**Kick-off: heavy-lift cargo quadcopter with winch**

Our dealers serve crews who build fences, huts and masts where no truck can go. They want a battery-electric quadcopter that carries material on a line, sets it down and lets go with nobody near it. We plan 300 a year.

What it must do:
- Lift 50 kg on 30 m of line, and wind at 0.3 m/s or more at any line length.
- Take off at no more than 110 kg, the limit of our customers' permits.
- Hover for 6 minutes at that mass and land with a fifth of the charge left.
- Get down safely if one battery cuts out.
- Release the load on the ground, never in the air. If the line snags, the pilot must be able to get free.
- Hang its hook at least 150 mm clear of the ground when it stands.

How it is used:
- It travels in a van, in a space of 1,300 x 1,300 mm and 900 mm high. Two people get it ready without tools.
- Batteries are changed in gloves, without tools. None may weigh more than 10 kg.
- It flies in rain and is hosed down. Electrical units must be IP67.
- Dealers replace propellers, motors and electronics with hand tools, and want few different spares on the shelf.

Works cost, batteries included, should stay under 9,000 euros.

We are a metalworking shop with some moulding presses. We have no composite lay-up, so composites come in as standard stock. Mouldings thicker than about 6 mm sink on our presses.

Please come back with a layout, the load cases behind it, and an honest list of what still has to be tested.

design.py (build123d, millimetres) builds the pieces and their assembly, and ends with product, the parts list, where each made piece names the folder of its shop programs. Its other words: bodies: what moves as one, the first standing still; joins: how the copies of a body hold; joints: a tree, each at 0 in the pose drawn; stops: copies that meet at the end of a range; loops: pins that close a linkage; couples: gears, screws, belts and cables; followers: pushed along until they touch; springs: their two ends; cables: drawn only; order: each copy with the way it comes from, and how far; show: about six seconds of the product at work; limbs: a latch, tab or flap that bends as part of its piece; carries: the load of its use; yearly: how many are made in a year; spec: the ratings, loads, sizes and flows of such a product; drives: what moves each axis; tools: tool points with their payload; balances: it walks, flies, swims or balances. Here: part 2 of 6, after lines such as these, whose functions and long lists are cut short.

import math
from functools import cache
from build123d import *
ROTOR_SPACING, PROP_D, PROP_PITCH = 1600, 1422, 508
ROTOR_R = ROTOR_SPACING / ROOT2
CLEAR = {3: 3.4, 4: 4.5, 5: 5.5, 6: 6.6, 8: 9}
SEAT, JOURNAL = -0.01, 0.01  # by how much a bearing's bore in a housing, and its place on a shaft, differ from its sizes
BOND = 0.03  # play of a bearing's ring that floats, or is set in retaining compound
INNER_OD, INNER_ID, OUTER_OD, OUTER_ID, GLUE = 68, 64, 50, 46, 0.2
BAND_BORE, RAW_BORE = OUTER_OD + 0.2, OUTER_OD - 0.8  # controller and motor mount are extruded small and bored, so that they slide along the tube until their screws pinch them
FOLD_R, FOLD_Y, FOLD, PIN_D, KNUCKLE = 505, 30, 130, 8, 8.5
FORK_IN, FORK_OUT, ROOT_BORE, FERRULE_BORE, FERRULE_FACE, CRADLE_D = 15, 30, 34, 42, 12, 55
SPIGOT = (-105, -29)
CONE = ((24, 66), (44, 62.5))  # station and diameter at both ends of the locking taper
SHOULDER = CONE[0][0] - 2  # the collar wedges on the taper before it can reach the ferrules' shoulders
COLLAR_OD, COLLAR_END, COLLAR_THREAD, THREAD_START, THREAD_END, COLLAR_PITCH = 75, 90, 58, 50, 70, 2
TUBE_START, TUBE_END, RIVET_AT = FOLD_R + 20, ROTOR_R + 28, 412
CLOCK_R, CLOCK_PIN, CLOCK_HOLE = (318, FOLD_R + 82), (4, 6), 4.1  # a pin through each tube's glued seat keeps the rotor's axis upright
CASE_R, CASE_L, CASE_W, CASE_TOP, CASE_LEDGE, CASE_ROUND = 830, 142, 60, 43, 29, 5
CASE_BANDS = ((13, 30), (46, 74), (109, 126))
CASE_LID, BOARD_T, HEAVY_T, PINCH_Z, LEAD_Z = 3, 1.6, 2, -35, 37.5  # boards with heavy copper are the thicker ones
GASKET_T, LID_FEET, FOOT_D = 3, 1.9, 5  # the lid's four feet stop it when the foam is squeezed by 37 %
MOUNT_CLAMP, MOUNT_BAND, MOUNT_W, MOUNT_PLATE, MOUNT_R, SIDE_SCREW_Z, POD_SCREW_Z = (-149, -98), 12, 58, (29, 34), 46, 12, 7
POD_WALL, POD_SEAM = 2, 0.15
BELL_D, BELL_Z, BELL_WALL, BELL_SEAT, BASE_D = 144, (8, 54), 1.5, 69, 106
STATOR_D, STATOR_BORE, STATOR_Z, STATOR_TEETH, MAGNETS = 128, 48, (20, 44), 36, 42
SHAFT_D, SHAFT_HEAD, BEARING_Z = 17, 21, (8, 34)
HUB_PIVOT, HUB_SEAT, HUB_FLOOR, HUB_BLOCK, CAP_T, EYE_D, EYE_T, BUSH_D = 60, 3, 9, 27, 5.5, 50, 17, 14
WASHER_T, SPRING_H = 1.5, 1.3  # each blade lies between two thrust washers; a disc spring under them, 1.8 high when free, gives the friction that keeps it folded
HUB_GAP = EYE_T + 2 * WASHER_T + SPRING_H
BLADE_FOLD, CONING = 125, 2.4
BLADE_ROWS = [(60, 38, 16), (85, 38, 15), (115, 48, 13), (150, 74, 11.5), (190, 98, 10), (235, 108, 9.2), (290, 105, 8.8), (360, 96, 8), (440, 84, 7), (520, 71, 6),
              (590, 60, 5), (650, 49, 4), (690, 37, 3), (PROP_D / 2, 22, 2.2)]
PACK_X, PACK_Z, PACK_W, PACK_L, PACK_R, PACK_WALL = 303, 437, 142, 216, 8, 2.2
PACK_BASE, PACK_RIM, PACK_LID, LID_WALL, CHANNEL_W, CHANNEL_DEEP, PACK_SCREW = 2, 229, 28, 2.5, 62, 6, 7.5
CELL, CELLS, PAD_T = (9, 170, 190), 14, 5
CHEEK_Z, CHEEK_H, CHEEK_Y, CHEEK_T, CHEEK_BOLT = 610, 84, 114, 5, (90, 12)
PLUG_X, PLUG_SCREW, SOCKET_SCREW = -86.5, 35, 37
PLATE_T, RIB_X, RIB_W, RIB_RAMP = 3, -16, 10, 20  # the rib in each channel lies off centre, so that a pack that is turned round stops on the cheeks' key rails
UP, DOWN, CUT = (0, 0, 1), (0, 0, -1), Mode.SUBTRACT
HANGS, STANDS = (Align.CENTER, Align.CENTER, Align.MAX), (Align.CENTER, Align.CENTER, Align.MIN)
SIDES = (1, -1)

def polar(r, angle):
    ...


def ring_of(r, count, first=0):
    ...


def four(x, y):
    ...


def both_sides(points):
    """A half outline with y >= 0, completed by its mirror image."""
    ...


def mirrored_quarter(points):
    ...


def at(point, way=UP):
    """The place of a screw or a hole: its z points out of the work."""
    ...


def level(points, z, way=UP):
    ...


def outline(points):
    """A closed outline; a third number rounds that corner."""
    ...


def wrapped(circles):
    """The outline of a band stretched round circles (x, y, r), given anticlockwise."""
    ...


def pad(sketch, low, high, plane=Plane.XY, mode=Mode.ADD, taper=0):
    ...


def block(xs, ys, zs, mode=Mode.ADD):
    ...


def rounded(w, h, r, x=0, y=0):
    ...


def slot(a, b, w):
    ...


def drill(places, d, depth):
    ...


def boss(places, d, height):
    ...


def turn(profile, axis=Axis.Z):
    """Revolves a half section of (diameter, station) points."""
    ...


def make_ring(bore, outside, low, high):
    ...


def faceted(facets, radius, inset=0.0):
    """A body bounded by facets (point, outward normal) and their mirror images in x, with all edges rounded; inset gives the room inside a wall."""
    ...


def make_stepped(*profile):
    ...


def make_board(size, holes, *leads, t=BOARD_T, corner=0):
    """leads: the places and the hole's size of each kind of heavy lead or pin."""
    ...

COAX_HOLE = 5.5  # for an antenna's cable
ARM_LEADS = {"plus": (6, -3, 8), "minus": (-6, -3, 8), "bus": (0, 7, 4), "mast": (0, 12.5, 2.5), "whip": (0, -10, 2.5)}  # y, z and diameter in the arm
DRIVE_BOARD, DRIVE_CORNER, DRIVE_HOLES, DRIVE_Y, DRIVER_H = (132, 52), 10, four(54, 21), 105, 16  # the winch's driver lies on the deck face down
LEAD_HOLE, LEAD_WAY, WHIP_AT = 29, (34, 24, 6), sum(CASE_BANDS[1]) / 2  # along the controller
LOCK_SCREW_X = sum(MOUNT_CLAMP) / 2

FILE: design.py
def make_outer_tube():
    with BuildPart() as tube:
        turn([(OUTER_ID, TUBE_START), (OUTER_OD, TUBE_START), (OUTER_OD, TUBE_END), (OUTER_ID, TUBE_END)], Axis.X)
        pad(rounded(*LEAD_WAY, CASE_R + LEAD_HOLE), 10, OUTER_OD, mode=CUT)  # the leads rise into the controller
        drill([at((CASE_R + WHIP_AT, 0, -OUTER_OD / 2), DOWN)], COAX_HOLE, 4)
        drill(level([(CASE_R + x, y) for x, y in CARRIER_FEET], -OUTER_OD / 2, DOWN), CLEAR[4], 4)
        drill([at((CLOCK_R[1], 0, OUTER_OD / 2))], CLOCK_HOLE, 4)
        drill([at((ROTOR_R + LOCK_SCREW_X, OUTER_OD / 2, SIDE_SCREW_Z), (0, 1, 0))], 4.2, OUTER_OD)
    return tube.part


FORK_BACK = SPIGOT[1] + 2
INNER_FERRULE = [(58, SPIGOT[0]), (INNER_ID - 2, SPIGOT[0]), (INNER_ID - GLUE, SPIGOT[0] + 1), (INNER_ID - GLUE, SPIGOT[1]), (INNER_OD, SPIGOT[1]), (INNER_OD, FORK_BACK), (99, FORK_BACK),
                 (99, KNUCKLE), (INNER_OD, KNUCKLE), (INNER_OD, SHOULDER), (CONE[0][1], SHOULDER), CONE[0][::-1], CONE[1][::-1], (CRADLE_D + 0.1, CONE[1][0]),
                 (CRADLE_D + 0.1, FERRULE_FACE), (FERRULE_BORE, FERRULE_FACE), (FERRULE_BORE, 4), (52, -1), (52, -22), (58, -22)]
FORK_EDGE = FOLD_Y + KNUCKLE
# Folded, the outer ferrule's lug lies on the outer edge of the fork's floor.
FORK_FLOOR = -KNUCKLE / math.tan(math.radians((180 - FOLD) / 2))


# Folded, the arm is caught by the stud of a leaf spring, which rides up the outer ferrule and drops into a hole; a thumb lifts the leaf to let it go.
STOW_HOLE, STOW_STUD, STOW_DEEP, CATCH_T, CATCH_W, CATCH_L, CATCH_SCREW = (16, 0), 4, 2.2, 0.8, 14, 46, 16
STOW_R = math.dist(STOW_HOLE, (0, FOLD_Y))
STOW_ANGLE = math.degrees(math.atan2(STOW_HOLE[1] - FOLD_Y, STOW_HOLE[0])) + FOLD
STUD_L = FORK_OUT - CRADLE_D / 2 + STOW_DEEP
CATCH_TAIL = polar(CATCH_SCREW, 180 - STOW_ANGLE)


def make_stow_catch():
    """Its origin is the fold's pin, under whose head it lies."""
    with BuildPart() as catch:
        pad(slot((0, 0), (CATCH_L - CATCH_W / 2, 0), CATCH_W), 0, CATCH_T)
        pad(slot((0, 0), CATCH_TAIL, CATCH_W), 0, CATCH_T)
        drill([at((0, 0, CATCH_T))], PIN_D + 0.2, CATCH_T)
        drill(level([CATCH_TAIL], CATCH_T), 4.2, CATCH_T)
    return catch.part


def fork_section():
    """Seen along the arm: the round body with the fork's block on its +y side."""
    r = INNER_OD / 2
    foot = math.sqrt(r * r - FORK_OUT**2)
    with BuildSketch() as section:
        Circle(r)
        add(outline(both_sides([(FORK_EDGE, FORK_OUT), (foot, FORK_OUT)])))
        fillet([v for v in section.vertices() if abs(v.X - foot) < 0.01], 9)
    return section.sketch


@cache
def make_inner_ferrule():
    with BuildPart() as ferrule:
        turn(INNER_FERRULE, Axis.X)
        pad(fork_section(), SPIGOT[0], CONE[1][0], Plane.YZ, Mode.INTERSECT)
        block((KNUCKLE, 60), (0, 60), (-60, 60), CUT)  # leaves the half shell
        block((FORK_FLOOR, 60), (0, 60), (-FORK_IN, FORK_IN), CUT)
        with BuildSketch(Plane.XY.offset(-60)):
            add(outline([(0, FOLD_Y), (20, FOLD_Y), (20, 60), (0, 60)]))
            with Locations((0, FOLD_Y)):
                Circle(KNUCKLE, mode=CUT)
        extrude(amount=120, mode=CUT)
        drill([at((0, FOLD_Y, FORK_OUT))], PIN_D, 2 * FORK_OUT)
        drill([at((-CATCH_SCREW, FOLD_Y, FORK_OUT))], 4, 10)
        drill([at((RIVET_AT - FOLD_R, 0, INNER_ID / 2))], 4, 6)
    return ferrule.part


OUTER_FERRULE = [(FERRULE_BORE, -KNUCKLE), (84, -KNUCKLE), (84, SHOULDER), (CRADLE_D, SHOULDER), (CRADLE_D, THREAD_START), (COLLAR_THREAD, THREAD_START), (COLLAR_THREAD, THREAD_END - 1.5),
                 (CRADLE_D, THREAD_END), (CRADLE_D, COLLAR_END), (OUTER_OD + 1.2, COLLAR_END), (OUTER_OD + GLUE, COLLAR_END - 0.5), (OUTER_OD + GLUE, TUBE_START - FOLD_R), (FERRULE_BORE, TUBE_START - FOLD_R)]
LUG_H = FORK_IN - 0.1


@cache
def make_outer_ferrule():
    r = CRADLE_D / 2
    with BuildPart() as ferrule:
        turn(OUTER_FERRULE, Axis.X)
        drill([at((CLOCK_R[1] - FOLD_R, 0, r + 1))], CLOCK_HOLE, 5)
        with BuildSketch(Plane.YZ.offset(FERRULE_FACE)) as section:
            Circle(r)
            add(outline(both_sides([(FORK_EDGE, LUG_H), (0, LUG_H)])))
            fillet([v for v in section.sketch_local.vertices() if abs(abs(v.Y) - LUG_H) < 0.01 and v.X < r], 5.5)
        shoulder = extrude(amount=SHOULDER - FERRULE_FACE, mode=Mode.PRIVATE)
        with BuildSketch(Plane.XY.offset(-LUG_H)):
            add(slot((0, FOLD_Y), (FERRULE_FACE + 1, FOLD_Y), 2 * KNUCKLE))
        lug = extrude(amount=2 * LUG_H, mode=Mode.PRIVATE)
        split(bisect_by=Plane.YZ.offset(SHOULDER))
        add([shoulder, lug])
        drill([at((FERRULE_FACE, 0, 0), (-1, 0, 0))], FERRULE_BORE, 20)
        drill([at((SHOULDER, 0, 0), (1, 0, 0))], OUTER_OD + GLUE, SHOULDER - TUBE_START + FOLD_R)
        drill([at((0, FOLD_Y, LUG_H))], PIN_D + 2, 2 * LUG_H)
        drill(level([STOW_HOLE], r + 1), STOW_STUD + 0.2, STOW_DEEP + 2)
    return ferrule.part


COLLAR = [CONE[0][::-1], (COLLAR_OD - 2, CONE[0][0]), (COLLAR_OD, CONE[0][0] + 1), (COLLAR_OD, COLLAR_END - 13), (64, COLLAR_END), (60, COLLAR_END), (60, THREAD_END),
          (COLLAR_THREAD, THREAD_END), (COLLAR_THREAD, THREAD_START), (CONE[1][1], THREAD_START), CONE[1][::-1]]
FLUTES, FLUTE_R, FLUTE_DEEP = 10, 14, 2


def collar_section():
    with BuildSketch() as section:
        Circle(COLLAR_OD / 2)
        with PolarLocations(COLLAR_OD / 2 + FLUTE_R - FLUTE_DEEP, FLUTES):
            Circle(FLUTE_R, mode=CUT)
        Circle(COLLAR_THREAD / 2 - 3, mode=CUT)
    return section.sketch


@cache
def make_collar():
    with BuildPart() as collar:
        turn(COLLAR, Axis.X)
        pad(collar_section(), 0, COLLAR_END + 1, Plane.YZ, Mode.INTERSECT)
    return collar.part


def pin_profile(d, head, head_h, grip, groove, clip, neck=None):
    """A headed pin that hangs from z = 0, with the groove of a DIN 6799 clip. neck: the diameter and both ends of a spring's seat in its head."""
    end = -grip - clip - 2.05
    seat = [(head, neck[2]), (neck[0], neck[2]), (neck[0], neck[1]), (head, neck[1])] if neck else []
    return [(0, head_h), (head - 1, head_h), (head, head_h - 0.5), *seat, (head, 0), (d, 0), (d, -grip), (groove, -grip), (groove, -grip - clip - 0.05), (d, -grip - clip - 0.05),
            (d, end + 0.5), (d - 1, end), (0, end)]


FOLD_PIN = pin_profile(PIN_D - 0.04, 13, 4, 2 * FORK_OUT + CATCH_T + 0.2, 7, 0.9)

# ---------------------------------------------------------------- motor controller
CASE_SCREWS = [(CASE_L / 2 + x, y) for x, y in four(CASE_L / 2 - 5, CASE_W / 2 - 5)]
BOARD_X, LENS_X, LENS, CASE_SKIRT, LUG_W = CASE_L / 2, 41, (38, 60, 12), 10, 21
BOARD_TOP = CASE_LEDGE + HEAVY_T
# The board touches the case only on four seats round its screws, where it has no copper. Elsewhere the floor lies lower; under the bridge an insulating pad fills the gap, squeezed by a fifth
THERMAL_PAD, THERMAL_X, THERMAL_GAP, BOARD_SEAT = (72, 50, 1.5), BOARD_X + 14, 1.2, 7
BRIDGE_PAD, BRIDGE_X, BRIDGE_GAP = (15, 48, 3), BOARD_X + 42.5, 2.7  # a pedestal of the finned lid presses this pad on the transistors
PINCH_X = [sum(CASE_BANDS[k]) / 2 for k in (0, 2)]
LEAD_Y, EYE_R = (-8, 0, 8), (CASE_BANDS[0][1] - CASE_BANDS[0][0]) / 2
PHASE_X, PHASE_W, PHASE_NOTCH, PHASE_BACK, PHASE_PLUG_L = 60, 28, 28.4, 15, 14
SUPPLY_BODY, SUPPLY_H, SUPPLY_PLUG_H, SUPPLY_NOSE, SUPPLY_PLAY, SUPPLY_X = (24, 18), 15.5, 16, 7.5, 0.5, LEAD_HOLE - BOARD_X
SUPPLY_FACE = -SUPPLY_H - SUPPLY_PLAY  # the plug's shoulder, from the board's underside
SUPPLY_BACK, SUPPLY_SCREWS = SUPPLY_FACE - SUPPLY_PLUG_H, [(SUPPLY_X - 4, s * 5.5) for s in SIDES]
SUPPLY_LEADS = {"plus": (4.5, 4), "minus": (-4.5, 4), "bus": (0, 8)}  # sideways, and from the plug's back
DRIVE_SUPPLY, DRIVE_SIGNALS = [(SUPPLY_X + 4, s * 6) for s in SIDES], [(SUPPLY_X - 7, y) for y in (-4.5, -1.5, 1.5, 4.5)]
DRIVE_PHASES, SUPPLY_PIN, PHASE_PIN = [(PHASE_X, y) for y in (-9, 0, 9)], 5.2, 5.7  # the pins' holes


def case_plan():
    return outline(both_sides([(CASE_L, CASE_W / 2), (0, CASE_W / 2, CASE_ROUND)]))


def case_section(bore=BAND_BORE):
    with BuildSketch() as section:
        add(outline([(CASE_W / 2, CASE_TOP), (-CASE_W / 2, CASE_TOP), (-CASE_W / 2, CASE_SKIRT, 2), (CASE_W / 2, CASE_SKIRT, 2)]))
        Circle(OUTER_OD / 2 + 3.5)
        add(rounded(LUG_W, 24, 1, 0, PINCH_Z + 3))
        for s in SIDES:  # air ducts, below the blind holes of the board's screws
            add(outline([(s * 28, CASE_SKIRT + 2, 1), (s * 28, 21, 1), (s * 18.5, 21, 0.8), (s * 25.2, CASE_SKIRT + 2, 1)]), mode=CUT)
        Circle(bore / 2, mode=CUT)
    return section.sketch


def case_room():
    w = CASE_W / 2 - 3
    return outline(both_sides([(CASE_L - 3, w - 11, 5.5), (CASE_L - 14, w, 5.5), (14, w, 5.5), (3, w - 11, 5.5)]))


def case_floor():
    """The room without the board's four seats."""
    (x, y), w, half = DRIVE_HOLES[0], CASE_W / 2 - 3, BOARD_SEAT / 2
    end = CASE_L / 2 - 3
    seat = [(x + half, end + w - 11 - x - half, 1.6), (x + half, y - half, half - 0.1), (x - half, y - half, half - 0.1), (x - half, w, 1.6)]
    return Pos(BOARD_X, 0) * outline(mirrored_quarter([(end, w - 11, 5.5), *seat]))


@cache
def make_controller_case():
    with BuildPart() as case:
        pad(case_section(), 0, CASE_L, Plane.YZ)
        pad(case_plan(), -50, CASE_TOP, mode=Mode.INTERSECT)
        edges = [0, *[x for band in CASE_BANDS for x in band], CASE_L]
        for gap in zip(edges[::2], edges[1::2]):
            block(gap, (-40, 40), (-50, CASE_SKIRT), CUT)
        block(CASE_BANDS[1], (-40, 40), (-50, -33), CUT)
        for k in (0, 2):
            block(CASE_BANDS[k], (-2.6, 2.6), (-50, 0), CUT)
        with BuildSketch(Plane.XZ.offset(-LUG_W)):
            for x in PINCH_X:
                add(outline([(x - 12, PINCH_Z), (x + 12, PINCH_Z), (x + 12, -50), (x - 12, -50)]))
                with Locations((x, PINCH_Z)):
                    Circle(EYE_R, mode=CUT)
        extrude(amount=2 * LUG_W, mode=CUT)
        pad(case_room(), CASE_LEDGE, CASE_TOP, mode=CUT)
        pad(case_floor(), CASE_LEDGE - THERMAL_GAP, CASE_LEDGE, mode=CUT)
        pad(rounded(13, 30, 5.5, BOARD_X + PHASE_X), CASE_LEDGE - 2.5, CASE_LEDGE, mode=CUT)  # clears the phase socket's pins
        pad(rounded(*LEAD_WAY, LEAD_HOLE), 10, CASE_LEDGE, mode=CUT)
        drill(level(CASE_SCREWS, CASE_TOP), 3, 9)
        drill(level([(BOARD_X + x, y) for x, y in DRIVE_HOLES], CASE_LEDGE), 3, 6)
        block((CASE_L - PHASE_BACK, CASE_L), (-PHASE_NOTCH / 2, PHASE_NOTCH / 2), (BOARD_TOP, CASE_TOP), CUT)
        drill([at((WHIP_AT, 0, -33), DOWN)], 8, 10)
        drill([at((x, LUG_W / 2, PINCH_Z), (0, 1, 0)) for x in PINCH_X], CLEAR[4], LUG_W / 2)
        drill([at((x, LUG_W / 2, PINCH_Z), (0, 1, 0)) for x in PINCH_X], 4, LUG_W)
    return case.part


def make_controller_gasket():
    with BuildPart() as gasket:
        pad(case_plan(), 0, GASKET_T)
        pad(case_room(), 0, GASKET_T, mode=CUT)
        drill(level(CASE_SCREWS, GASKET_T), FOOT_D, GASKET_T)
    return gasket.part


def make_controller_board():
    return make_board(DRIVE_BOARD, DRIVE_HOLES, (DRIVE_SUPPLY, SUPPLY_PIN), (DRIVE_PHASES, PHASE_PIN), t=HEAVY_T, corner=DRIVE_CORNER)


def supply_nose():
    """Its one cut corner keys the plug."""
    w, h = SUPPLY_BODY[0] / 2 - 1.5, SUPPLY_BODY[1] / 2 - 1.5
    return outline([(w, h, 2), (4 - w, h), (-w, h - 4), (-w, -h, 2), (w, -h, 2)])


def make_supply_socket():
    """In the board's frame; it hangs under the board, through the seal."""
    with BuildPart() as socket:
        pad(rounded(*SUPPLY_BODY, 3, SUPPLY_X), -SUPPLY_H, 0)
        pad(Pos(SUPPLY_X, 0) * supply_nose(), -SUPPLY_H, SUPPLY_NOSE - SUPPLY_H, mode=CUT)
        boss(level(DRIVE_SUPPLY, 0), SUPPLY_PIN - 0.2, HEAVY_T + 1)
    return socket.part


def make_supply_plug():
    """In the board's frame; the arm's leads leave it sideways."""
    with BuildPart() as plug:
        pad(rounded(*SUPPLY_BODY, 3, SUPPLY_X), SUPPLY_BACK, SUPPLY_FACE)
        pad(Pos(SUPPLY_X, 0) * supply_nose(), SUPPLY_FACE, SUPPLY_FACE + SUPPLY_NOSE)
        chamfer(plug.faces().sort_by(Axis.Z)[-1].edges(), 1)
        drill(level(SUPPLY_SCREWS, SUPPLY_BACK, DOWN), 3, 7)
    return plug.part


# An arm's plug stands on a carrier that is screwed in the tube, so that it can't leave its socket, and a saddle there takes the pull of the leads.
# The carrier slides in from the motor's end with the leads on; the board is then set straight down on the plug, and is changed the same way
CARRIER_X, CARRIER_W, CARRIER_T, CARRIER_TOP = (-22, 44), 44, 2.5, CASE_LEDGE + SUPPLY_BACK
CARRIER_FEET, CARRIER_LOW = [(5, 0), (38, 0)], CARRIER_TOP - CARRIER_T
SADDLE_X, SADDLE_W, SADDLE_T, SADDLE_SCREW = -14, 10, 2, 14
SADDLE_SCREWS = [(SADDLE_X, s * SADDLE_SCREW) for s in SIDES]


def carrier_body():
    with BuildPart() as body:
        pad(rounded(CARRIER_X[1] - CARRIER_X[0], CARRIER_W, 5, sum(CARRIER_X) / 2), CARRIER_LOW, CARRIER_TOP)
        for points, d, high in ((CARRIER_FEET, 9, OUTER_ID / 2 + CARRIER_LOW), (SADDLE_SCREWS, 6.5, 6.5)):
            with Locations(*level(points, CARRIER_LOW, DOWN)):
                Cone(d / 2, d / 2 - high / 50, high, align=STANDS)
        pad(slot((CARRIER_X[0] + 3, 0), CARRIER_FEET[1], 1.8), -CARRIER_LOW, 7 - CARRIER_LOW, Plane.XY.reverse(), taper=1)  # rib
        add(make_ring(OUTER_ID, OUTER_OD, *CARRIER_X), rotation=(0, 90, 0), mode=CUT)
    return body.part


def make_lead_carrier():
    with BuildPart() as carrier:
        add(carrier_body())
        with Locations(*level(CARRIER_FEET, CARRIER_TOP, DOWN)):
            Cone(1.7, 1.52, OUTER_ID / 2 + CARRIER_TOP, align=STANDS, mode=CUT)
        drill(level(SADDLE_SCREWS, CARRIER_TOP), 2.3, 10)
        drill(level([(BOARD_X + x, y) for x, y in SUPPLY_SCREWS], CARRIER_TOP), CLEAR[3], CARRIER_T)
    return carrier.part


def bundle(places, grow=0):
    """The outline round an arm's three leads."""
    return wrapped([(*places[lead][:2], ARM_LEADS[lead][2] / 2 + grow) for lead in ("minus", "plus", "bus")])


def make_lead_saddle():
    """Its rubber lining is drawn as squeezed."""
    with BuildPart() as saddle:
        pad(rounded(SADDLE_W, 2 * SADDLE_SCREW + 8, 2), 0, SADDLE_T)
        pad(bundle(SUPPLY_LEADS, SADDLE_T), -SADDLE_W / 2, SADDLE_W / 2, Plane.YZ)
        split(bisect_by=Plane.XY)
        pad(bundle(SUPPLY_LEADS), -SADDLE_W, SADDLE_W, Plane.YZ, CUT)
        block((-SADDLE_W, SADDLE_W), (-8, 8), (0, SADDLE_T + 1), CUT)
        drill(level([(0, s * SADDLE_SCREW) for s in SIDES], SADDLE_T), 3.2, SADDLE_T)
    return saddle.part


PHASE_FACE, PHASE_H, PHASE_LOW = CASE_L - BOARD_X, CASE_TOP - BOARD_TOP, MOUNT_PLATE[1] + 0.2 - CASE_LEDGE


def phase_nose():
    """Its one cut corner keys the plug."""
    w, low, high = PHASE_W / 2 - 1.5, PHASE_LOW, HEAVY_T + PHASE_H - 1.5
    return outline([(w, low, 1), (w, high, 1), (2 - w, high), (-w, high - 2), (-w, low, 1)])


def make_phase_socket():
    """In the board's frame; its rubber lip, which is not drawn, shuts the play in the case's notch."""
    with BuildPart() as socket:
        block((PHASE_FACE - PHASE_BACK, PHASE_FACE), (-PHASE_W / 2, PHASE_W / 2), (HEAVY_T, HEAVY_T + PHASE_H))
        pad(phase_nose(), PHASE_FACE - 8, PHASE_FACE, Plane.YZ, CUT)
        boss(level(DRIVE_PHASES, -1), PHASE_PIN - 0.2, HEAVY_T + 1)
    return socket.part


def make_phase_plug():
    with BuildPart() as plug:
        block((PHASE_FACE, PHASE_FACE + PHASE_PLUG_L), (-PHASE_W / 2, PHASE_W / 2), (PHASE_LOW, HEAVY_T + PHASE_H - 0.4))
        pad(phase_nose(), PHASE_FACE - 7.5, PHASE_FACE, Plane.YZ)
    return plug.part


SUPPLY_SEAL = (25.3, 2.5)  # its underside and thickness


def make_supply_seal():
    """Shuts the way from the tube round the supply socket, and comes out with the board."""
    with BuildPart() as seal:
        pad(rounded(LEAD_WAY[0] + 0.6, LEAD_WAY[1] + 0.6, LEAD_WAY[2] + 0.3, LEAD_HOLE), 0, SUPPLY_SEAL[1])
        pad(rounded(*SUPPLY_BODY, 3, LEAD_HOLE), 0, SUPPLY_SEAL[1], mode=CUT)
    return seal.part


FIN_FIRST, FIN_PITCH, FIN_T, FIN_H, FINS = 66, 7.5, 2, 6, 9


def make_controller_lid():
    with BuildPart() as lid:
        pad(case_plan(), 0, CASE_LID)
        pad(rounded(*BRIDGE_PAD[:2], 3, BRIDGE_X), BOARD_TOP + BRIDGE_GAP - CASE_TOP - LID_FEET, 0)
        with Locations(*[(FIN_FIRST + k * FIN_PITCH, 0, CASE_LID) for k in range(FINS)]):
            Box(FIN_T, CASE_W, FIN_H, align=STANDS)
        pad(rounded(22, 44, 4, LENS_X), 0, CASE_LID, mode=CUT)
        boss(level(CASE_SCREWS, 0, DOWN), FOOT_D, LID_FEET)
        drill(level(CASE_SCREWS, CASE_LID), CLEAR[3], CASE_LID + LID_FEET)
    return lid.part


@cache
def lens_body(inset):
    with BuildPart() as body:
        pad(rounded(LENS[0] - 2 * inset, LENS[1] - 2 * inset, 5 - inset), 0, LENS[2] - inset, taper=6)
        fillet(body.faces().sort_by(Axis.Z)[-1].edges(), 3 - inset)
    return body.part


def make_lens():
    with BuildPart() as lens:
        add(lens_body(0))
        add(lens_body(2), mode=CUT)
    return lens.part


# ---------------------------------------------------------------- motor mount and pod; the origin is where the rotor's axis crosses the arm's
MOTOR_BOLTS, MOUNT_LUG, MOUNT_PINCH_Z, MOTOR_PILOT, NECK_W = four(20, 34), 40, -39, 42, 48
AIR_HOLES, AIR_HOLE = [polar(36, a) for a in (0, 30, -30, 90, -90)], 13
LUG_X, LUG_LOW, BAND_PINCH_Z, CAP_WALL, CAP_Z_SPAN = (-147, -107), -47, -33, 2, (-54, -38)
MOUNT_PINCH_X = (LUG_X[0] + 10, LUG_X[1] - 10)
COVER_X, COVER_SCREWS = (-145, -74), [(-135, 18.5), (-105, -18.5)]
MOUNT_PINCH = [at((x, MOUNT_LUG / 2, MOUNT_PINCH_Z), (0, 1, 0)) for x in MOUNT_PINCH_X]
BAND_PINCH = at((0, MOUNT_LUG / 2, BAND_PINCH_Z), (0, 1, 0))  # closes the band under the motor


def mount_section(bore=BAND_BORE):
    low, top = MOUNT_PLATE
    with BuildSketch() as section:
        half = [(MOUNT_R + 1, top), (MOUNT_R + 1, low), (MOUNT_W / 2, low, 1), (MOUNT_W / 2, 0)]
        add(outline(half + [(-p[0], *p[1:]) for p in reversed(half)]))
        Circle(MOUNT_W / 2)
        for s in SIDES:
            add(rounded(7, 30, 2, s * (MOUNT_LUG / 2 - 3.5), LUG_LOW + 15))
        Circle(bore / 2, mode=CUT)
    return section.sketch


@cache
def make_motor_mount():
    low, top = MOUNT_PLATE
    with BuildPart() as mount:
        pad(mount_section(), MOUNT_CLAMP[0], MOUNT_R + 1, Plane.YZ)
        with BuildSketch(Plane.XY.offset(-60)) as plan:
            Circle(MOUNT_R)
            step = MOUNT_CLAMP[1]
            add(outline(both_sides([(0, NECK_W / 2), (step, NECK_W / 2), (step, MOUNT_W / 2), (MOUNT_CLAMP[0], MOUNT_W / 2)])))
            fillet([v for v in plan.vertices() if abs(abs(v.Y) - NECK_W / 2) < 0.01 and v.X > step + 1], 7)
            fillet([v for v in plan.vertices() if abs(abs(v.Y) - NECK_W / 2) < 0.01 and v.X < step + 1], 3.2)
        extrude(amount=120, mode=Mode.INTERSECT)
        for gap in ((MOUNT_CLAMP[1], -MOUNT_BAND), (MOUNT_BAND, 60)):
            block(gap, (-60, 60), (-60, low), CUT)
        for xs in ((MOUNT_CLAMP[0], LUG_X[0]), (LUG_X[1], MOUNT_BAND)):
            block(xs, (-60, 60), (-60, BAND_PINCH_Z - 4.5), CUT)
        block((MOUNT_CLAMP[0], MOUNT_BAND), (-2.6, 2.6), (-60, 0), CUT)
        drill([at((0, 0, top))], MOTOR_PILOT, 2.5)
        drill(level(AIR_HOLES, top), AIR_HOLE, top - low)
        drill(level(MOTOR_BOLTS, top), CLEAR[6], top - low)
        drill(level(COVER_SCREWS, top), 3, 9)
        drill([at((x, MOUNT_W / 2, z), (0, 1, 0)) for x, z in ((0, POD_SCREW_Z), (LOCK_SCREW_X, SIDE_SCREW_Z))], 4, MOUNT_W)
        for pinch, d in ((MOUNT_PINCH, 5), ([BAND_PINCH], 4)):
            drill(pinch, CLEAR[d], MOUNT_LUG / 2)
            drill(pinch, d, MOUNT_LUG)
    return mount.part


def clamp_cap_body():
    with BuildPart() as body:
        pad(rounded(LUG_X[1] - LUG_X[0] + 2 * CAP_WALL, MOUNT_LUG + 4 * CAP_WALL, 4, sum(LUG_X) / 2), *CAP_Z_SPAN)
        fillet(body.faces().sort_by(Axis.Z)[0].edges(), 3)
    return body.part


def make_clamp_cap():
    """A rubber bumper over the lugs of the mount's clamp."""
    with BuildPart() as cap:
        add(clamp_cap_body())
        block(LUG_X, (-MOUNT_LUG / 2, MOUNT_LUG / 2), (LUG_LOW, 0), CUT)
        block(LUG_X, (7 - MOUNT_LUG / 2, MOUNT_LUG / 2 - 7), (CAP_Z_SPAN[0] + 3, 0), CUT)
        for x in MOUNT_PINCH_X:
            pad(slot((x, MOUNT_PINCH_Z), (x, 0), 10), -MOUNT_LUG, 0, Plane.XZ, CUT)
    return cap.part


def cover_section():
    half = [(13, 7.2), (13, 0), (NECK_W / 2, 0), (NECK_W / 2, 2), (14.5, 2), (14.5, 8.7, 2)]
    return outline(half + [(-p[0], *p[1:]) for p in reversed(half)])


def make_lead_cover():
    with BuildPart() as cover:
        pad(cover_section(), *COVER_X, Plane.YZ)
        drill(level(COVER_SCREWS, 2), CLEAR[3], 2)
    return cover.part


# The pod is drawn with the arm along y and its flanks toward x, then turned into the arm's frame.
POD_FACETS = [((0, 0, 33), (0.02, 0, 1)), ((0, 0, -42), (0.02, 0, -1)), ((52, 0, 0), (1, 0, 0)), ((52, 0, 0), (0.88, 0, -0.47)), ((0, 65, 8), (0.02, 0.92, 0.39)),
              ((0, 65, 8), (0.02, 0.93, -0.37)), ((0, -57, 6), (0.02, -0.97, 0.24)), ((0, -57, 6), (0.02, -0.93, -0.37)), ((52, 37, 0), (1, 1, -0.12)), ((52, -37, 0), (1, -1, 0))]
NECK_FACETS = [((0, 0, 31), (0.02, 0, 1)), ((0, 0, -28.5), (0.02, 0, -1)), ((30, 0, 0), (1, 0, 0)), ((21, 0, -21), (1, 0, -1)), ((0, -20, 0), (0, 1, 0)), ((0, -130, 0), (0, -1, 0))]
POD_SEAT = MOUNT_W / 2 + POD_WALL

@cache
def pod_body(inset):
    """The outside of the half on +y, or the room inside it."""
    with BuildPart() as body:
        add([faceted(POD_FACETS, 5, inset), faceted(NECK_FACETS, 4, inset)], rotation=(0, 0, -90))
        mirror(about=Plane.XZ, mode=Mode.REPLACE)
        block((MOUNT_CLAMP[1] + 0.5, 100), (POD_SEAM, 100), (-60, 60), Mode.INTERSECT)
        with Locations(at((0, MOUNT_W / 2 if inset else POD_SEAT, POD_SCREW_Z), (0, 1, 0))):
            Cone(4.5 + inset, 5 + inset, 28, align=STANDS, mode=CUT)  # the screw's well
    return body.part


@cache
def make_pod(side):
    with BuildPart() as pod:
        add(pod_body(0))
        add(pod_body(POD_WALL), mode=CUT)
        drill([at((0, 0, 40))], 2 * MOUNT_R + 0.8, 40 - MOUNT_PLATE[0] + 1)
        pad(outline([(0, -1), (0, 33), (-40, 33), (-49, NECK_W / 2 + 0.4), (-110, NECK_W / 2 + 0.4), (-110, -1)]), MOUNT_PLATE[0] - 1, 40, mode=CUT)
        block((-110, MOUNT_CLAMP[1] + 4), (-1, 27.7), (MOUNT_PLATE[0] - 1, 40), CUT)
        pad(outline([(-32, -1), (-31.5, 18), (39.5, 18), (40, -1)]), -50, -36, mode=CUT)  # vent
        drill([at((0, POD_SEAT, POD_SCREW_Z), (0, 1, 0))], CLEAR[4], 3)
        if side > 0:
            pad(slot((37, -15), (37, 3), 17), -60, -20, Plane.XZ, CUT)  # window
        else:
            mirror(about=Plane.XZ, mode=Mode.REPLACE)
    return pod.part


GRILLE, GRILLE_X, GRILLE_Z, GRILLE_SLOT, GRILLE_PITCH, GRILLE_SLOTS = (70, 44, 1), 4, -39.55, (5, 30), 9, 7


def make_pod_grille():
    """Lies on the pod's floor, over the vent."""
    with BuildPart() as grille:
        pad(rounded(*GRILLE[:2], 3), 0, GRILLE[2])
        for k in range(GRILLE_SLOTS):
            pad(rounded(*GRILLE_SLOT, 2, (k - (GRILLE_SLOTS - 1) / 2) * GRILLE_PITCH), 0, GRILLE[2], mode=CUT)
    return grille.part


# ---------------------------------------------------------------- motor; z = 0 is the top of the mount
BASE_T, HUB_BOLTS, VENTS, BEARING_OD, BEARING_W = 9, ring_of(19, 4, 45), ring_of(48, 6), 35, 10
BASE_SEAT, SHAFT_JOURNAL = BEARING_OD + SEAT, SHAFT_D + JOURNAL
# Both bearings are C3. The lower one carries the thrust; the upper one's outer ring slides in its seat, on a wave spring.
FLOAT_SEAT, WAVE_GAP, WAVE_T = BEARING_OD + BOND, 1.5, 0.4
MOTOR_BASE = [(BEARING_OD + 1, -2), (MOTOR_PILOT - 1, -2), (MOTOR_PILOT - 0.06, -1.5), (MOTOR_PILOT - 0.06, 0), (BASE_D - 2, 0), (BASE_D, 1), (BASE_D, BASE_T), (STATOR_BORE + 5, BASE_T),
              (STATOR_BORE + 5, STATOR_Z[0]), (STATOR_BORE - 0.06, STATOR_Z[0]), (STATOR_BORE - 0.06, STATOR_Z[1] - 0.5), (STATOR_BORE - 1, STATOR_Z[1]), (BEARING_OD + 1, STATOR_Z[1]),
              (FLOAT_SEAT, STATOR_Z[1] - 0.5), (FLOAT_SEAT, BEARING_Z[1] - WAVE_GAP), (BEARING_OD - 5, BEARING_Z[1] - WAVE_GAP), (BEARING_OD - 5, BEARING_Z[0] + BEARING_W),
              (BASE_SEAT, BEARING_Z[0] + BEARING_W), (BASE_SEAT, -1.5)]


def make_wave_spring():
    """Drawn a tenth into its seat and into the bearing."""
    waves = [(x, WAVE_GAP - WAVE_T + 0.1 if k % 2 else -0.1) for k, x in enumerate(range(-24, 25, 8))]
    with BuildPart() as spring:
        with BuildSketch(Plane.XZ):
            with BuildLine():
                for rise in (0, WAVE_T):
                    Spline(*[(x, z + rise) for x, z in waves], tangents=[(1, 0), (1, 0)])
                for x, z in (waves[0], waves[-1]):
                    Line((x, z), (x, z + WAVE_T))
            make_face()
        extrude(amount=BEARING_OD, both=True)
        add(make_ring(BEARING_OD - 6, BEARING_OD - 0.5, -1, 3), mode=Mode.INTERSECT)
    return spring.part


BASE_POCKETS, BASE_FLOOR, BASE_RIB = (28, 50), 3.5, 12  # radii; a rib runs from the post to each bolt


def base_pockets():
    with BuildSketch() as pockets:
        Circle(BASE_POCKETS[1])
        Circle(BASE_POCKETS[0], mode=CUT)
        for x, y in MOTOR_BOLTS:
            add(slot((0, 0), (2 * x, 2 * y), BASE_RIB), mode=CUT)
        fillet(pockets.vertices().filter_by(lambda v: abs(v.Y) > 1), 5.5)
    return pockets.sketch


def make_motor_base():
    with BuildPart() as base:
        turn(MOTOR_BASE)
        pad(base_pockets(), BASE_FLOOR, BASE_T, mode=CUT)
        drill(level(MOTOR_BOLTS, BASE_T), 6, BASE_T)
        drill(level(AIR_HOLES, BASE_T), AIR_HOLE, BASE_T)
        pad(rounded(40, 25, 5.5, -57), 0, BASE_T, mode=CUT)  # way of the phase leads
    return base.part


HUB_PILOT, BELL_IN, BELL_ROOF = 25, BELL_D - 2 * BELL_WALL, BELL_Z[1] - 3
BELL = [(BELL_IN, BELL_Z[0]), (BELL_D, BELL_Z[0]), (BELL_D, BELL_Z[1] - 1), (BELL_D - 2, BELL_Z[1]), (58, BELL_Z[1]), (52, BELL_Z[1] + 3), (52, BELL_SEAT), (HUB_PILOT + 0.2, BELL_SEAT), (HUB_PILOT + 0.2, BELL_SEAT - 4),
        (SHAFT_HEAD, BELL_SEAT - 4), (SHAFT_HEAD, BELL_ROOF), (BELL_IN - 4, BELL_ROOF), (BELL_IN - 4, STATOR_Z[1] + 1), (BELL_IN, STATOR_Z[1] + 1)]


NOTCHES, NOTCH_W, NOTCH_H = [(polar(BELL_D / 2 + 0.5, a), polar(BELL_D / 2 + 4, a)) for a in range(0, 360, 20)], 5, 3


def make_bell():
    with BuildPart() as bell:
        turn(BELL)
        for ends in NOTCHES:
            pad(slot(*ends, NOTCH_W), BELL_Z[1] - NOTCH_H, BELL_Z[1], mode=CUT)
        drill(level(VENTS, BELL_Z[1]), 30, BELL_Z[1] - BELL_ROOF)
        drill(level(HUB_BOLTS, BELL_SEAT), 6, BELL_SEAT - BELL_ROOF)
    return bell.part


SHAFT_END = BEARING_Z[0] + 0.3
SHAFT_FLOOR = STATOR_Z[1] + 4  # the head is hollow down to here: the shaft is solid through its upper bearing and the shoulder, and has only a screw's hole in its lower end
MOTOR_SHAFT = [(8, SHAFT_END), (SHAFT_D - 1, SHAFT_END), (SHAFT_JOURNAL, SHAFT_END + 0.5), (SHAFT_JOURNAL, STATOR_Z[1]), (SHAFT_HEAD - 0.6, STATOR_Z[1]), (SHAFT_HEAD + 0.05, STATOR_Z[1] + 1), (SHAFT_HEAD + 0.05, BELL_SEAT - 4), (HUB_PILOT - 0.05, BELL_SEAT - 4),
               (HUB_PILOT - 0.05, BELL_SEAT + 2.5), (HUB_PILOT - 1, BELL_SEAT + 3), (12, BELL_SEAT + 3), (12, SHAFT_FLOOR), (0, SHAFT_FLOOR), (0, SHAFT_END + 18), (8, SHAFT_END + 18)]
SPACER = [(SHAFT_D + 0.2, BEARING_Z[0] + BEARING_W), (SHAFT_HEAD, BEARING_Z[0] + BEARING_W), (SHAFT_HEAD, BEARING_Z[1]), (SHAFT_D + 0.2, BEARING_Z[1])]
RETAINER = [(8.5, BEARING_Z[0] - 4), (SHAFT_HEAD - 1, BEARING_Z[0] - 4), (SHAFT_HEAD, BEARING_Z[0] - 3.5), (SHAFT_HEAD, BEARING_Z[0]), (8.5, BEARING_Z[0])]


def make_stator():
    low, high = STATOR_Z
    with BuildPart() as stator:
        with BuildSketch(Plane.XY.offset(low)):
            Circle(STATOR_D / 2)
            with PolarLocations(STATOR_D / 2, STATOR_TEETH, 180 / STATOR_TEETH):
                Rectangle(5, 2.4, mode=CUT)
            Circle(STATOR_BORE / 2, mode=CUT)
            with PolarLocations(34, 8):
                Circle(7, mode=CUT)
        extrude(amount=high - low)
    return stator.part


def make_winding():
    """The coils' ends above or below the stack, joined by their ring of links."""
    with BuildPart() as winding:
        with BuildSketch():
            with PolarLocations(53.5, STATOR_TEETH):
                Rectangle(16, 7)
        extrude(amount=5)
        add(make_ring(87, 93, 0, 3))
    return winding.part


def make_magnet_ring():
    with BuildPart() as ring:
        with BuildSketch(Plane.XY.offset(STATOR_Z[0] - 1)):
            Circle(BELL_IN / 2 - 0.04)
            Circle(BELL_IN / 2 - 3, mode=CUT)
            with PolarLocations(STATOR_D / 2 + 2.4, MAGNETS):
                Rectangle(3.6, 8)
        extrude(amount=STATOR_Z[1] - STATOR_Z[0] + 2)
    return ring.part


# ---------------------------------------------------------------- propeller; z = 0 is the bell's seat
PIVOTS, CAP_Z = [(s * HUB_PIVOT, 0) for s in SIDES], HUB_FLOOR + HUB_GAP
BLADE_Z = CAP_Z - WASHER_T - EYE_T / 2
CROWN, CROWN_TOP = (20, 40), CAP_T + 4  # where the cap's crown begins to fall toward the pivots, and where it ends


def hub_plan():
    return wrapped([(HUB_PIVOT, 0, 18), (0, 0, HUB_BLOCK + 1), (-HUB_PIVOT, 0, 18), (0, 0, HUB_BLOCK + 1)])


def make_hub():
    with BuildPart() as hub:
        boss([at((0, 0, 0))], 52, HUB_SEAT)
        pad(hub_plan(), HUB_SEAT, HUB_FLOOR)
        boss([at((0, 0, HUB_FLOOR))], 2 * HUB_BLOCK, HUB_GAP)
        drill([at((0, 0, 0), DOWN)], HUB_PILOT, 3.5)
        drill([at((0, 0, CAP_Z))], 22, CAP_Z)
        drill(level(HUB_BOLTS, CAP_Z), CLEAR[6], CAP_Z)
        drill(level(PIVOTS, HUB_FLOOR), 8.2, HUB_FLOOR)
        drill([at((0, HUB_BLOCK, BLADE_Z), (0, 1, 0))], 12, 2 * HUB_BLOCK)
    return hub.part


def make_hub_cap():
    with BuildPart() as cap:
        pad(hub_plan(), 0, CROWN_TOP)
        for s in SIDES:
            pad(outline([(s * CROWN[0], CROWN_TOP), (s * CROWN[1], CAP_T), (s * 99, CAP_T), (s * 99, CROWN_TOP)]), -50, 50, Plane.XZ, CUT)
        drill(level(HUB_BOLTS, CROWN_TOP), 11, CROWN_TOP - CAP_T)
        drill([at((0, 0, CROWN_TOP))], 22, CROWN_TOP)
        drill(level(HUB_BOLTS, CAP_T), CLEAR[6], CAP_T)
        drill(level(PIVOTS, CAP_T), 8.2, CAP_T)
    return cap.part


BLADE_BUSH = [(8.2, 0), (BUSH_D - 0.7, 0), (BUSH_D - 0.1, 0.3), (BUSH_D - 0.1, HUB_GAP - 0.3), (BUSH_D - 0.7, HUB_GAP), (8.2, HUB_GAP)]
BLADE_LAND = 1
# A section this thick would sink if it were moulded at once. So a core, a third as thick, is moulded first, and the blade is moulded round it in the same nylon
CORE_ROWS, CORE_SHARE, CORE_COVER, CORE_FROM = [*BLADE_ROWS[:-3], (620, 55, 4.5)], 1 / 3, 2.5, 4  # it keeps that far from the edges, and lies where the section is thicker than that
GATE_FLAT = 0.5  # on the core's eye, where its gate is cut off flush
# Pairs of pips on both faces of the core bear on the second mould and keep the core in its middle; holes between them let the melt through, so that it presses both faces alike. The pips' ends lie flush in the blade's faces
PIP_RADII, PIP_PLACES, PIP, PIP_TAPER, KEY_HOLE = range(100, 611, 30), (0.25, 0.75), (5, 3), 0.6, 4
# A sleeve is moulded into the eye. It runs on the bush, and spreads the blade's pull over its whole width; the core keys into its groove
SLEEVE_D, SLEEVE_GROOVE = 21, (19, 3)
BLADE_SLEEVE = both_sides([(SLEEVE_GROOVE[0], SLEEVE_GROOVE[1] / 2), (SLEEVE_D, SLEEVE_GROOVE[1] / 2), (SLEEVE_D, EYE_T / 2), (BUSH_D, EYE_T / 2)])


def blade_section(r, chord, thick, core=False):
    """A cambered section, set at the helix's angle; the shank flattens toward the eye."""
    blend = min(max((r - 85) / 130, 0), 1)
    blend = blend * blend * (3 - 2 * blend)
    slope, rise, ahead = blend * PROP_PITCH / (2 * math.pi * r), max(r - 85, 0) * math.tan(math.radians(CONING)), 0.5 - 0.14 * blend

    def depth(s):
        return BLADE_LAND + (thick - BLADE_LAND) * ((1 - blend) * 2 * math.sqrt(s * (1 - s)) + blend * 3.5 * math.sqrt(s) * (1 - s) ** 2)

    span = [k / 100 for k in range(101) if not core or depth(k / 100) > CORE_FROM and CORE_COVER < chord * k / 100 < chord - CORE_COVER]
    flanks = []
    for side in SIDES:
        points = []
        for k in range(9):
            s = span[0] + (span[-1] - span[0]) * (1 - math.cos(k * math.pi / 8)) / 2
            y = chord * (ahead - s)
            points.append(Vector(r - HUB_PIVOT, y, rise + slope * y + 0.14 * blend * chord * s * (1 - s) + side * depth(s) * (CORE_SHARE if core else 1) / 2))
        flanks.append(points)
    top, low = flanks
    return Wire([Edge.make_spline(top, parameters=list(range(9))), Edge.make_line(top[-1], low[-1]), Edge.make_spline(low[::-1], parameters=list(range(9))), Edge.make_line(low[0], top[0])])


def eye_profile(d, t):
    return [(0, -t / 2), (d - 0.25, -t / 2), (d, 0), (d - 0.25, t / 2), (0, t / 2)]


@cache
def blade_body():
    with BuildPart() as body:
        add(Solid.make_loft([blade_section(*row) for row in BLADE_ROWS]))
        turn(eye_profile(EYE_D, EYE_T))
    return body.part


def sleeve_room():
    return make_stepped(*[(0 if d == BUSH_D else d, z) for d, z in BLADE_SLEEVE])


def in_core(r, across):
    """A point of the core's middle surface, so far across its width."""
    inner, outer = next(pair for pair in zip(CORE_ROWS, CORE_ROWS[1:]) if r <= pair[1][0])
    top, _, low, _ = blade_section(*[a + (b - a) * (r - inner[0]) / (outer[0] - inner[0]) for a, b in zip(inner, outer)], core=True).edges()
    return (top.position_at(across) + low.position_at(1 - across)) / 2


@cache
def core_features():
    """Strip, eye and pips. The pips are oval, long with the flow, and end in the blade's faces."""
    with BuildPart() as strip:
        add(Solid.make_loft([blade_section(*row, core=True) for row in CORE_ROWS]))
        with Locations(*[in_core(r + PIP_RADII.step / 2, 0.5) for r in PIP_RADII[:-1]]):
            Cylinder(KEY_HOLE / 2, EYE_T, mode=CUT)
    with BuildPart() as eye:
        turn(eye_profile(EYE_D - 2 * CORE_COVER, EYE_T * CORE_SHARE))
        block((-EYE_D, GATE_FLAT + CORE_COVER - EYE_D / 2), (-EYE_D, EYE_D), (-EYE_T, EYE_T), CUT)
    pip = Solid.make_loft([Wire.make_ellipse(*[side / 2 - abs(k) * PIP_TAPER for side in PIP], Plane.XY.offset(k * EYE_T / 2)) for k in (-1, 0, 1)], ruled=True)
    with BuildPart() as pips:
        with Locations(*[in_core(r, across) for r in PIP_RADII for across in PIP_PLACES]):
            add(pip)
        add(blade_body(), mode=Mode.INTERSECT)
    return strip.part, eye.part, pips.part


@cache
def core_body():
    with BuildPart() as body:
        for feature in core_features():
            add(feature)
    return body.part


@cache
def make_blade_core(hand):
    with BuildPart() as core:
        if hand < 0:
            mirror(make_blade_core(1), Plane.XZ)
        else:
            add(core_body())
            add(sleeve_room(), mode=CUT)
    return core.part


@cache
def make_blade(hand):
    """hand 1 turns anticlockwise seen from above. With their core, eye and shank are solid, for they carry 9 kN at peak torque.
    Blades are weighed about their pivot and paired, and each propeller is balanced before it is fitted."""
    with BuildPart() as blade:
        if hand < 0:
            mirror(make_blade(1), Plane.XZ)
        else:
            add(blade_body())
            add(core_body(), mode=CUT)
            add(sleeve_room(), mode=CUT)
    return blade.part


# ---------------------------------------------------------------- packs; x points away from the frame
PACK_SCREWS = four(PACK_W / 2 - PACK_SCREW, PACK_L / 2 - PACK_SCREW)
CASE_RIM, CHANNEL_FLOOR, LATCH_Z = PACK_RIM - PLATE_T, PACK_L / 2 - CHANNEL_DEEP, CHEEK_Z - PACK_Z
PLATE_SCREWS = [(RIB_X, s * (CHANNEL_FLOOR - 0.4)) for s in SIDES]
PACK_BOARD, PACK_HOLES, PACK_BOARD_Z = (120, 130), [(x, y) for x in (-38, 10, 56) for y in (-60, 30)], 1.5  # it stands on the heads of clinch nuts
PACK_TABS, PACK_POLES, PACK_LEAD = [(-49, -18), (44, -50)], [(18, -18), (44, -18)], 8  # plus and minus
SWITCH_PAD, SWITCH_AT, HARNESS_WAY = (36, 86, 2), (-16, -20), (58, 77)  # the pad under the pack's transistors is squeezed by a quarter
BUTTON, BUTTON_D, HANDLE_SCREWS = (36, 66), 12, [(0, s * 80) for s in SIDES]
LATCH_HOLE, OVERRUN = 6.5, 6  # the slot takes the plunger's 5 mm pin, and lets a dropped pack sink into its buffers
BUFFER, BUFFER_X, CHEEK_TOP = (39, 9, 4), -3.5, LATCH_Z + CHEEK_H / 2  # length, width and how far it saddles the cheek
BUFFER_Y = CHEEK_Y + CHEEK_T / 2
VENT_X, VENT_SLOTS, VENT_STRIP = 66, range(-65, 66, 26), (18, 164, 0.5)


def pack_plan(rib=False):
    w, n, c, floor = PACK_W / 2, PACK_L / 2, CHANNEL_W / 2, CHANNEL_FLOOR
    ribs = [(RIB_X + RIB_W / 2, floor, 0.5), (RIB_X + RIB_W / 2, n, 0.5), (RIB_X - RIB_W / 2, n, 0.5), (RIB_X - RIB_W / 2, floor, 0.5)] * rib
    return outline(both_sides([(w, n, PACK_R), (c, n, 0.5), (c, floor, 0.5), *ribs, (-c, floor, 0.5), (-c, n, 0.5), (-w, n, PACK_R)]))


def pack_section():
    w, n, c, floor = PACK_W / 2 - PACK_WALL, PACK_L / 2 - PACK_WALL, CHANNEL_W / 2 + PACK_WALL, CHANNEL_FLOOR - PACK_WALL
    with BuildSketch() as section:
        add(pack_plan(rib=True))
        add(outline(mirrored_quarter([(w, n - 9.5, 1), (w - 9.5, n - 9.5, 4), (w - 9.5, n, 1), (c, n, 1), (c, floor, 2)])), mode=CUT)
        for x, y in PLATE_SCREWS:
            add(rounded(RIB_W - 1, 8.4, 2, x, y))
    return section.sketch


CHEVRONS = [[(y * s, 116 + way * z) for s in (-1, 1) for y, z in [(72, 52), (42, 52), (26, 36)][::-s]] for way in SIDES]


def make_pack_case():
    with BuildPart() as case:
        pad(pack_section(), PACK_BASE, CASE_RIM)
        drill(level(PACK_SCREWS + PLATE_SCREWS, CASE_RIM) + level(PACK_SCREWS, PACK_BASE, DOWN), 4, 17)
        for s in SIDES:  # the rib's ramp pushes the plunger back, until it snaps into the slot
            ramp = outline([(s * CHANNEL_FLOOR, PACK_BASE), (s * PACK_L / 2, PACK_BASE + RIB_RAMP), (s * PACK_L / 2, PACK_BASE)])
            pad(ramp, RIB_X - RIB_W, RIB_X + RIB_W, Plane.YZ, CUT)
            pad(slot((RIB_X, LATCH_Z), (RIB_X, LATCH_Z + OVERRUN), LATCH_HOLE), *sorted((s * (PACK_L / 2 - 5), s * PACK_L)), Plane.XZ, CUT)
        for line in CHEVRONS:
            for a, b in zip(line, line[1:]):
                for s in SIDES:
                    pad(slot(a, b, 3), *sorted((s * PACK_W / 2, s * (PACK_W / 2 - 0.5))), Plane.YZ, CUT)
    return case.part


def make_pack_base():
    with BuildPart() as base:
        pad(pack_plan(), 0, PACK_BASE)
        drill(level(PACK_SCREWS, PACK_BASE), CLEAR[4], PACK_BASE)
        for y in VENT_SLOTS:  # under a membrane that breathes, and bursts downward if a cell gasses
            pad(slot((VENT_X, y - 8), (VENT_X, y + 8), 4), 0, PACK_BASE, mode=CUT)
    return base.part


def make_heat_plate():
    """Lies between case and lid. It leads the switch's heat into the case, and its two ledges carry the pack on the buffers."""
    w, n, c, ledge = PACK_W / 2, PACK_L / 2, CHANNEL_W / 2, BUFFER_Y + BUFFER[1] / 2
    with BuildPart() as plate:
        pad(outline(mirrored_quarter([(w, n, PACK_R), (c, n, 2), (c, ledge, 3)])), 0, PLATE_T)
        for points, d in ((PACK_SCREWS + PLATE_SCREWS, CLEAR[4]), (PACK_HOLES, 4.2), (PACK_TABS + PACK_POLES, 2 * PACK_LEAD + 2)):
            drill(level(points, PLATE_T), d, PLATE_T)
        for window in (rounded(10, 26, 4, *HARNESS_WAY), rounded(96, 24, 8, 0, 50)):
            pad(window, 0, PLATE_T, mode=CUT)
    return plate.part


def make_pack_buffer():
    """A rubber saddle on a cheek's upper edge."""
    length, width, saddle = BUFFER
    with BuildPart() as buffer:
        pad(rounded(length, width, 1), -saddle, CASE_RIM - CHEEK_TOP)
        block((-length, length), (-CHEEK_T / 2, CHEEK_T / 2), (-saddle, 0), CUT)
    return buffer.part


def lid_plan(inset):
    w, n = PACK_W / 2 - inset, PACK_L / 2 - inset
    return outline(both_sides([(w, n, PACK_R - inset), (-w, n, PACK_R - inset), (-w, 44 - inset, 2 + inset), (inset - 100, 44 - inset, 5 - inset)]))


@cache
def lid_body():
    with BuildPart() as body:
        pad(lid_plan(0), 0, PACK_LID, taper=1)
        with Locations(*level(PACK_SCREWS, 3)):
            Cone(4.2, 4.6, PACK_LID, align=STANDS, mode=CUT)
        drill(level(HANDLE_SCREWS, PACK_LID), 3.4, 10)
    return body.part


@cache
def make_pack_lid():
    roof = PACK_LID - LID_WALL
    with BuildPart() as lid:
        add(lid_body())
        with BuildPart(mode=CUT):
            pad(lid_plan(LID_WALL), 0, roof, taper=1)
            with Locations(*level(PACK_SCREWS, 0)):
                Cone(6.4, 6.8, roof, align=STANDS, mode=CUT)
            with Locations(*[(PLUG_X, s * PLUG_SCREW) for s in SIDES]):
                Cone(3.2, 3.6, roof, align=STANDS, mode=CUT)
            with Locations(*level(HANDLE_SCREWS, roof - 9.5)):
                Cone(4, 4.2, 9.5, align=STANDS, mode=CUT)
        drill(level(PACK_SCREWS, 3), CLEAR[4], 3)
        drill([at((*BUTTON, PACK_LID))], BUTTON_D + 0.2, LID_WALL)
        drill(level([(PLUG_X, s * PLUG_SCREW) for s in SIDES], 0, DOWN), 2.3, 10)
    return lid.part


HANDLE_T = 4


def make_handle():
    """A flat strap that slides out of its end caps into a bow when it is pulled."""
    with BuildPart() as handle:
        block((-10, 10), (HANDLE_SCREWS[0][1], HANDLE_SCREWS[1][1]), (0.5, HANDLE_T - 0.5))
        for x, y in HANDLE_SCREWS:
            pad(rounded(26, 30, 5, x, y), 0, HANDLE_T)
        drill(level(HANDLE_SCREWS, HANDLE_T), CLEAR[4], HANDLE_T)
    return handle.part


def make_thin_nut(d, flats, high):
    with BuildPart() as nut:
        with BuildSketch():
            RegularPolygon(flats / 2, 6, major_radius=False)
            Circle(d / 2, mode=CUT)
        extrude(amount=high)
    return nut.part


GUARDS = {"foot": (6, 19), "head": (3, 38)}  # floor and height


def guard_body(floor, high):
    with BuildPart() as body:
        pad(outline([(4, 4, PACK_R + 4), (-22, 4, 2), (-22, -22, 6), (4, -22, 2)]), -floor, high)
    return body.part


def make_guard(floor, high):
    """A rubber cap whose origin is a pack's corner."""
    with BuildPart() as guard:
        add(guard_body(floor, high))
        pad(outline([(0, 0, PACK_R), (-30, 0), (-30, -30), (0, -30)]), 0, high, mode=CUT)
        drill([at((-PACK_SCREW, -PACK_SCREW, 0))], 9, floor)
    return guard.part


def make_cell():
    with BuildPart() as cell:
        block((-CELL[0] / 2, CELL[0] / 2), (-CELL[1] / 2, CELL[1] / 2), (0, CELL[2]))
        for s in SIDES:
            block((-0.5, 0.5), (s * 30, s * 60), (CELL[2], CELL[2] + 8))
    return cell.part


FUSE_BLADE = (-2, 66)  # along y from the middle of the plus tab


def make_pack_fuse():
    """It lies on the cells; z = 0 is the top of their tabs."""
    with BuildPart() as fuse:
        block((-5, 5), FUSE_BLADE, (0, 1))
        pad(rounded(16, 30, 2, 0, sum(FUSE_BLADE) / 2), -8, 3)
    return fuse.part


def make_pad(size, r=0):
    with BuildPart() as foam:
        Box(*size, align=STANDS)
        if r:
            fillet(foam.edges().filter_by(Axis.Z), r)
    return foam.part


POLE_BLADES, POLE_BLADE, SOCKET_FLOAT = (-20, -10, 0, 10, 20), (16, 3, 23), 1  # two blades for each pole, and the signals' between them
# The blades stand on a plinth that sheds water, and the pack's contacts open downward inside a skirt, which an O-ring on the plinth seals
PLINTH, PLINTH_TOP, SKIRT_LAP, SKIRT_WALL = (22, 52, 5), -POLE_BLADE[2], 8, 1.5
POLE_CORD, POLE_GROOVE, POLE_RING_Z = 3.5, (1.8, 4.6), PLINTH_TOP - 3.5  # the groove's depth and width squeeze the ring by a fifth
PLUG_BODY = (21, 54, 9)  # what stands in the lid


def plinth_plan(grow=0):
    return rounded(PLINTH[0] + 2 * grow, PLINTH[1] + 2 * grow, PLINTH[2] + grow)
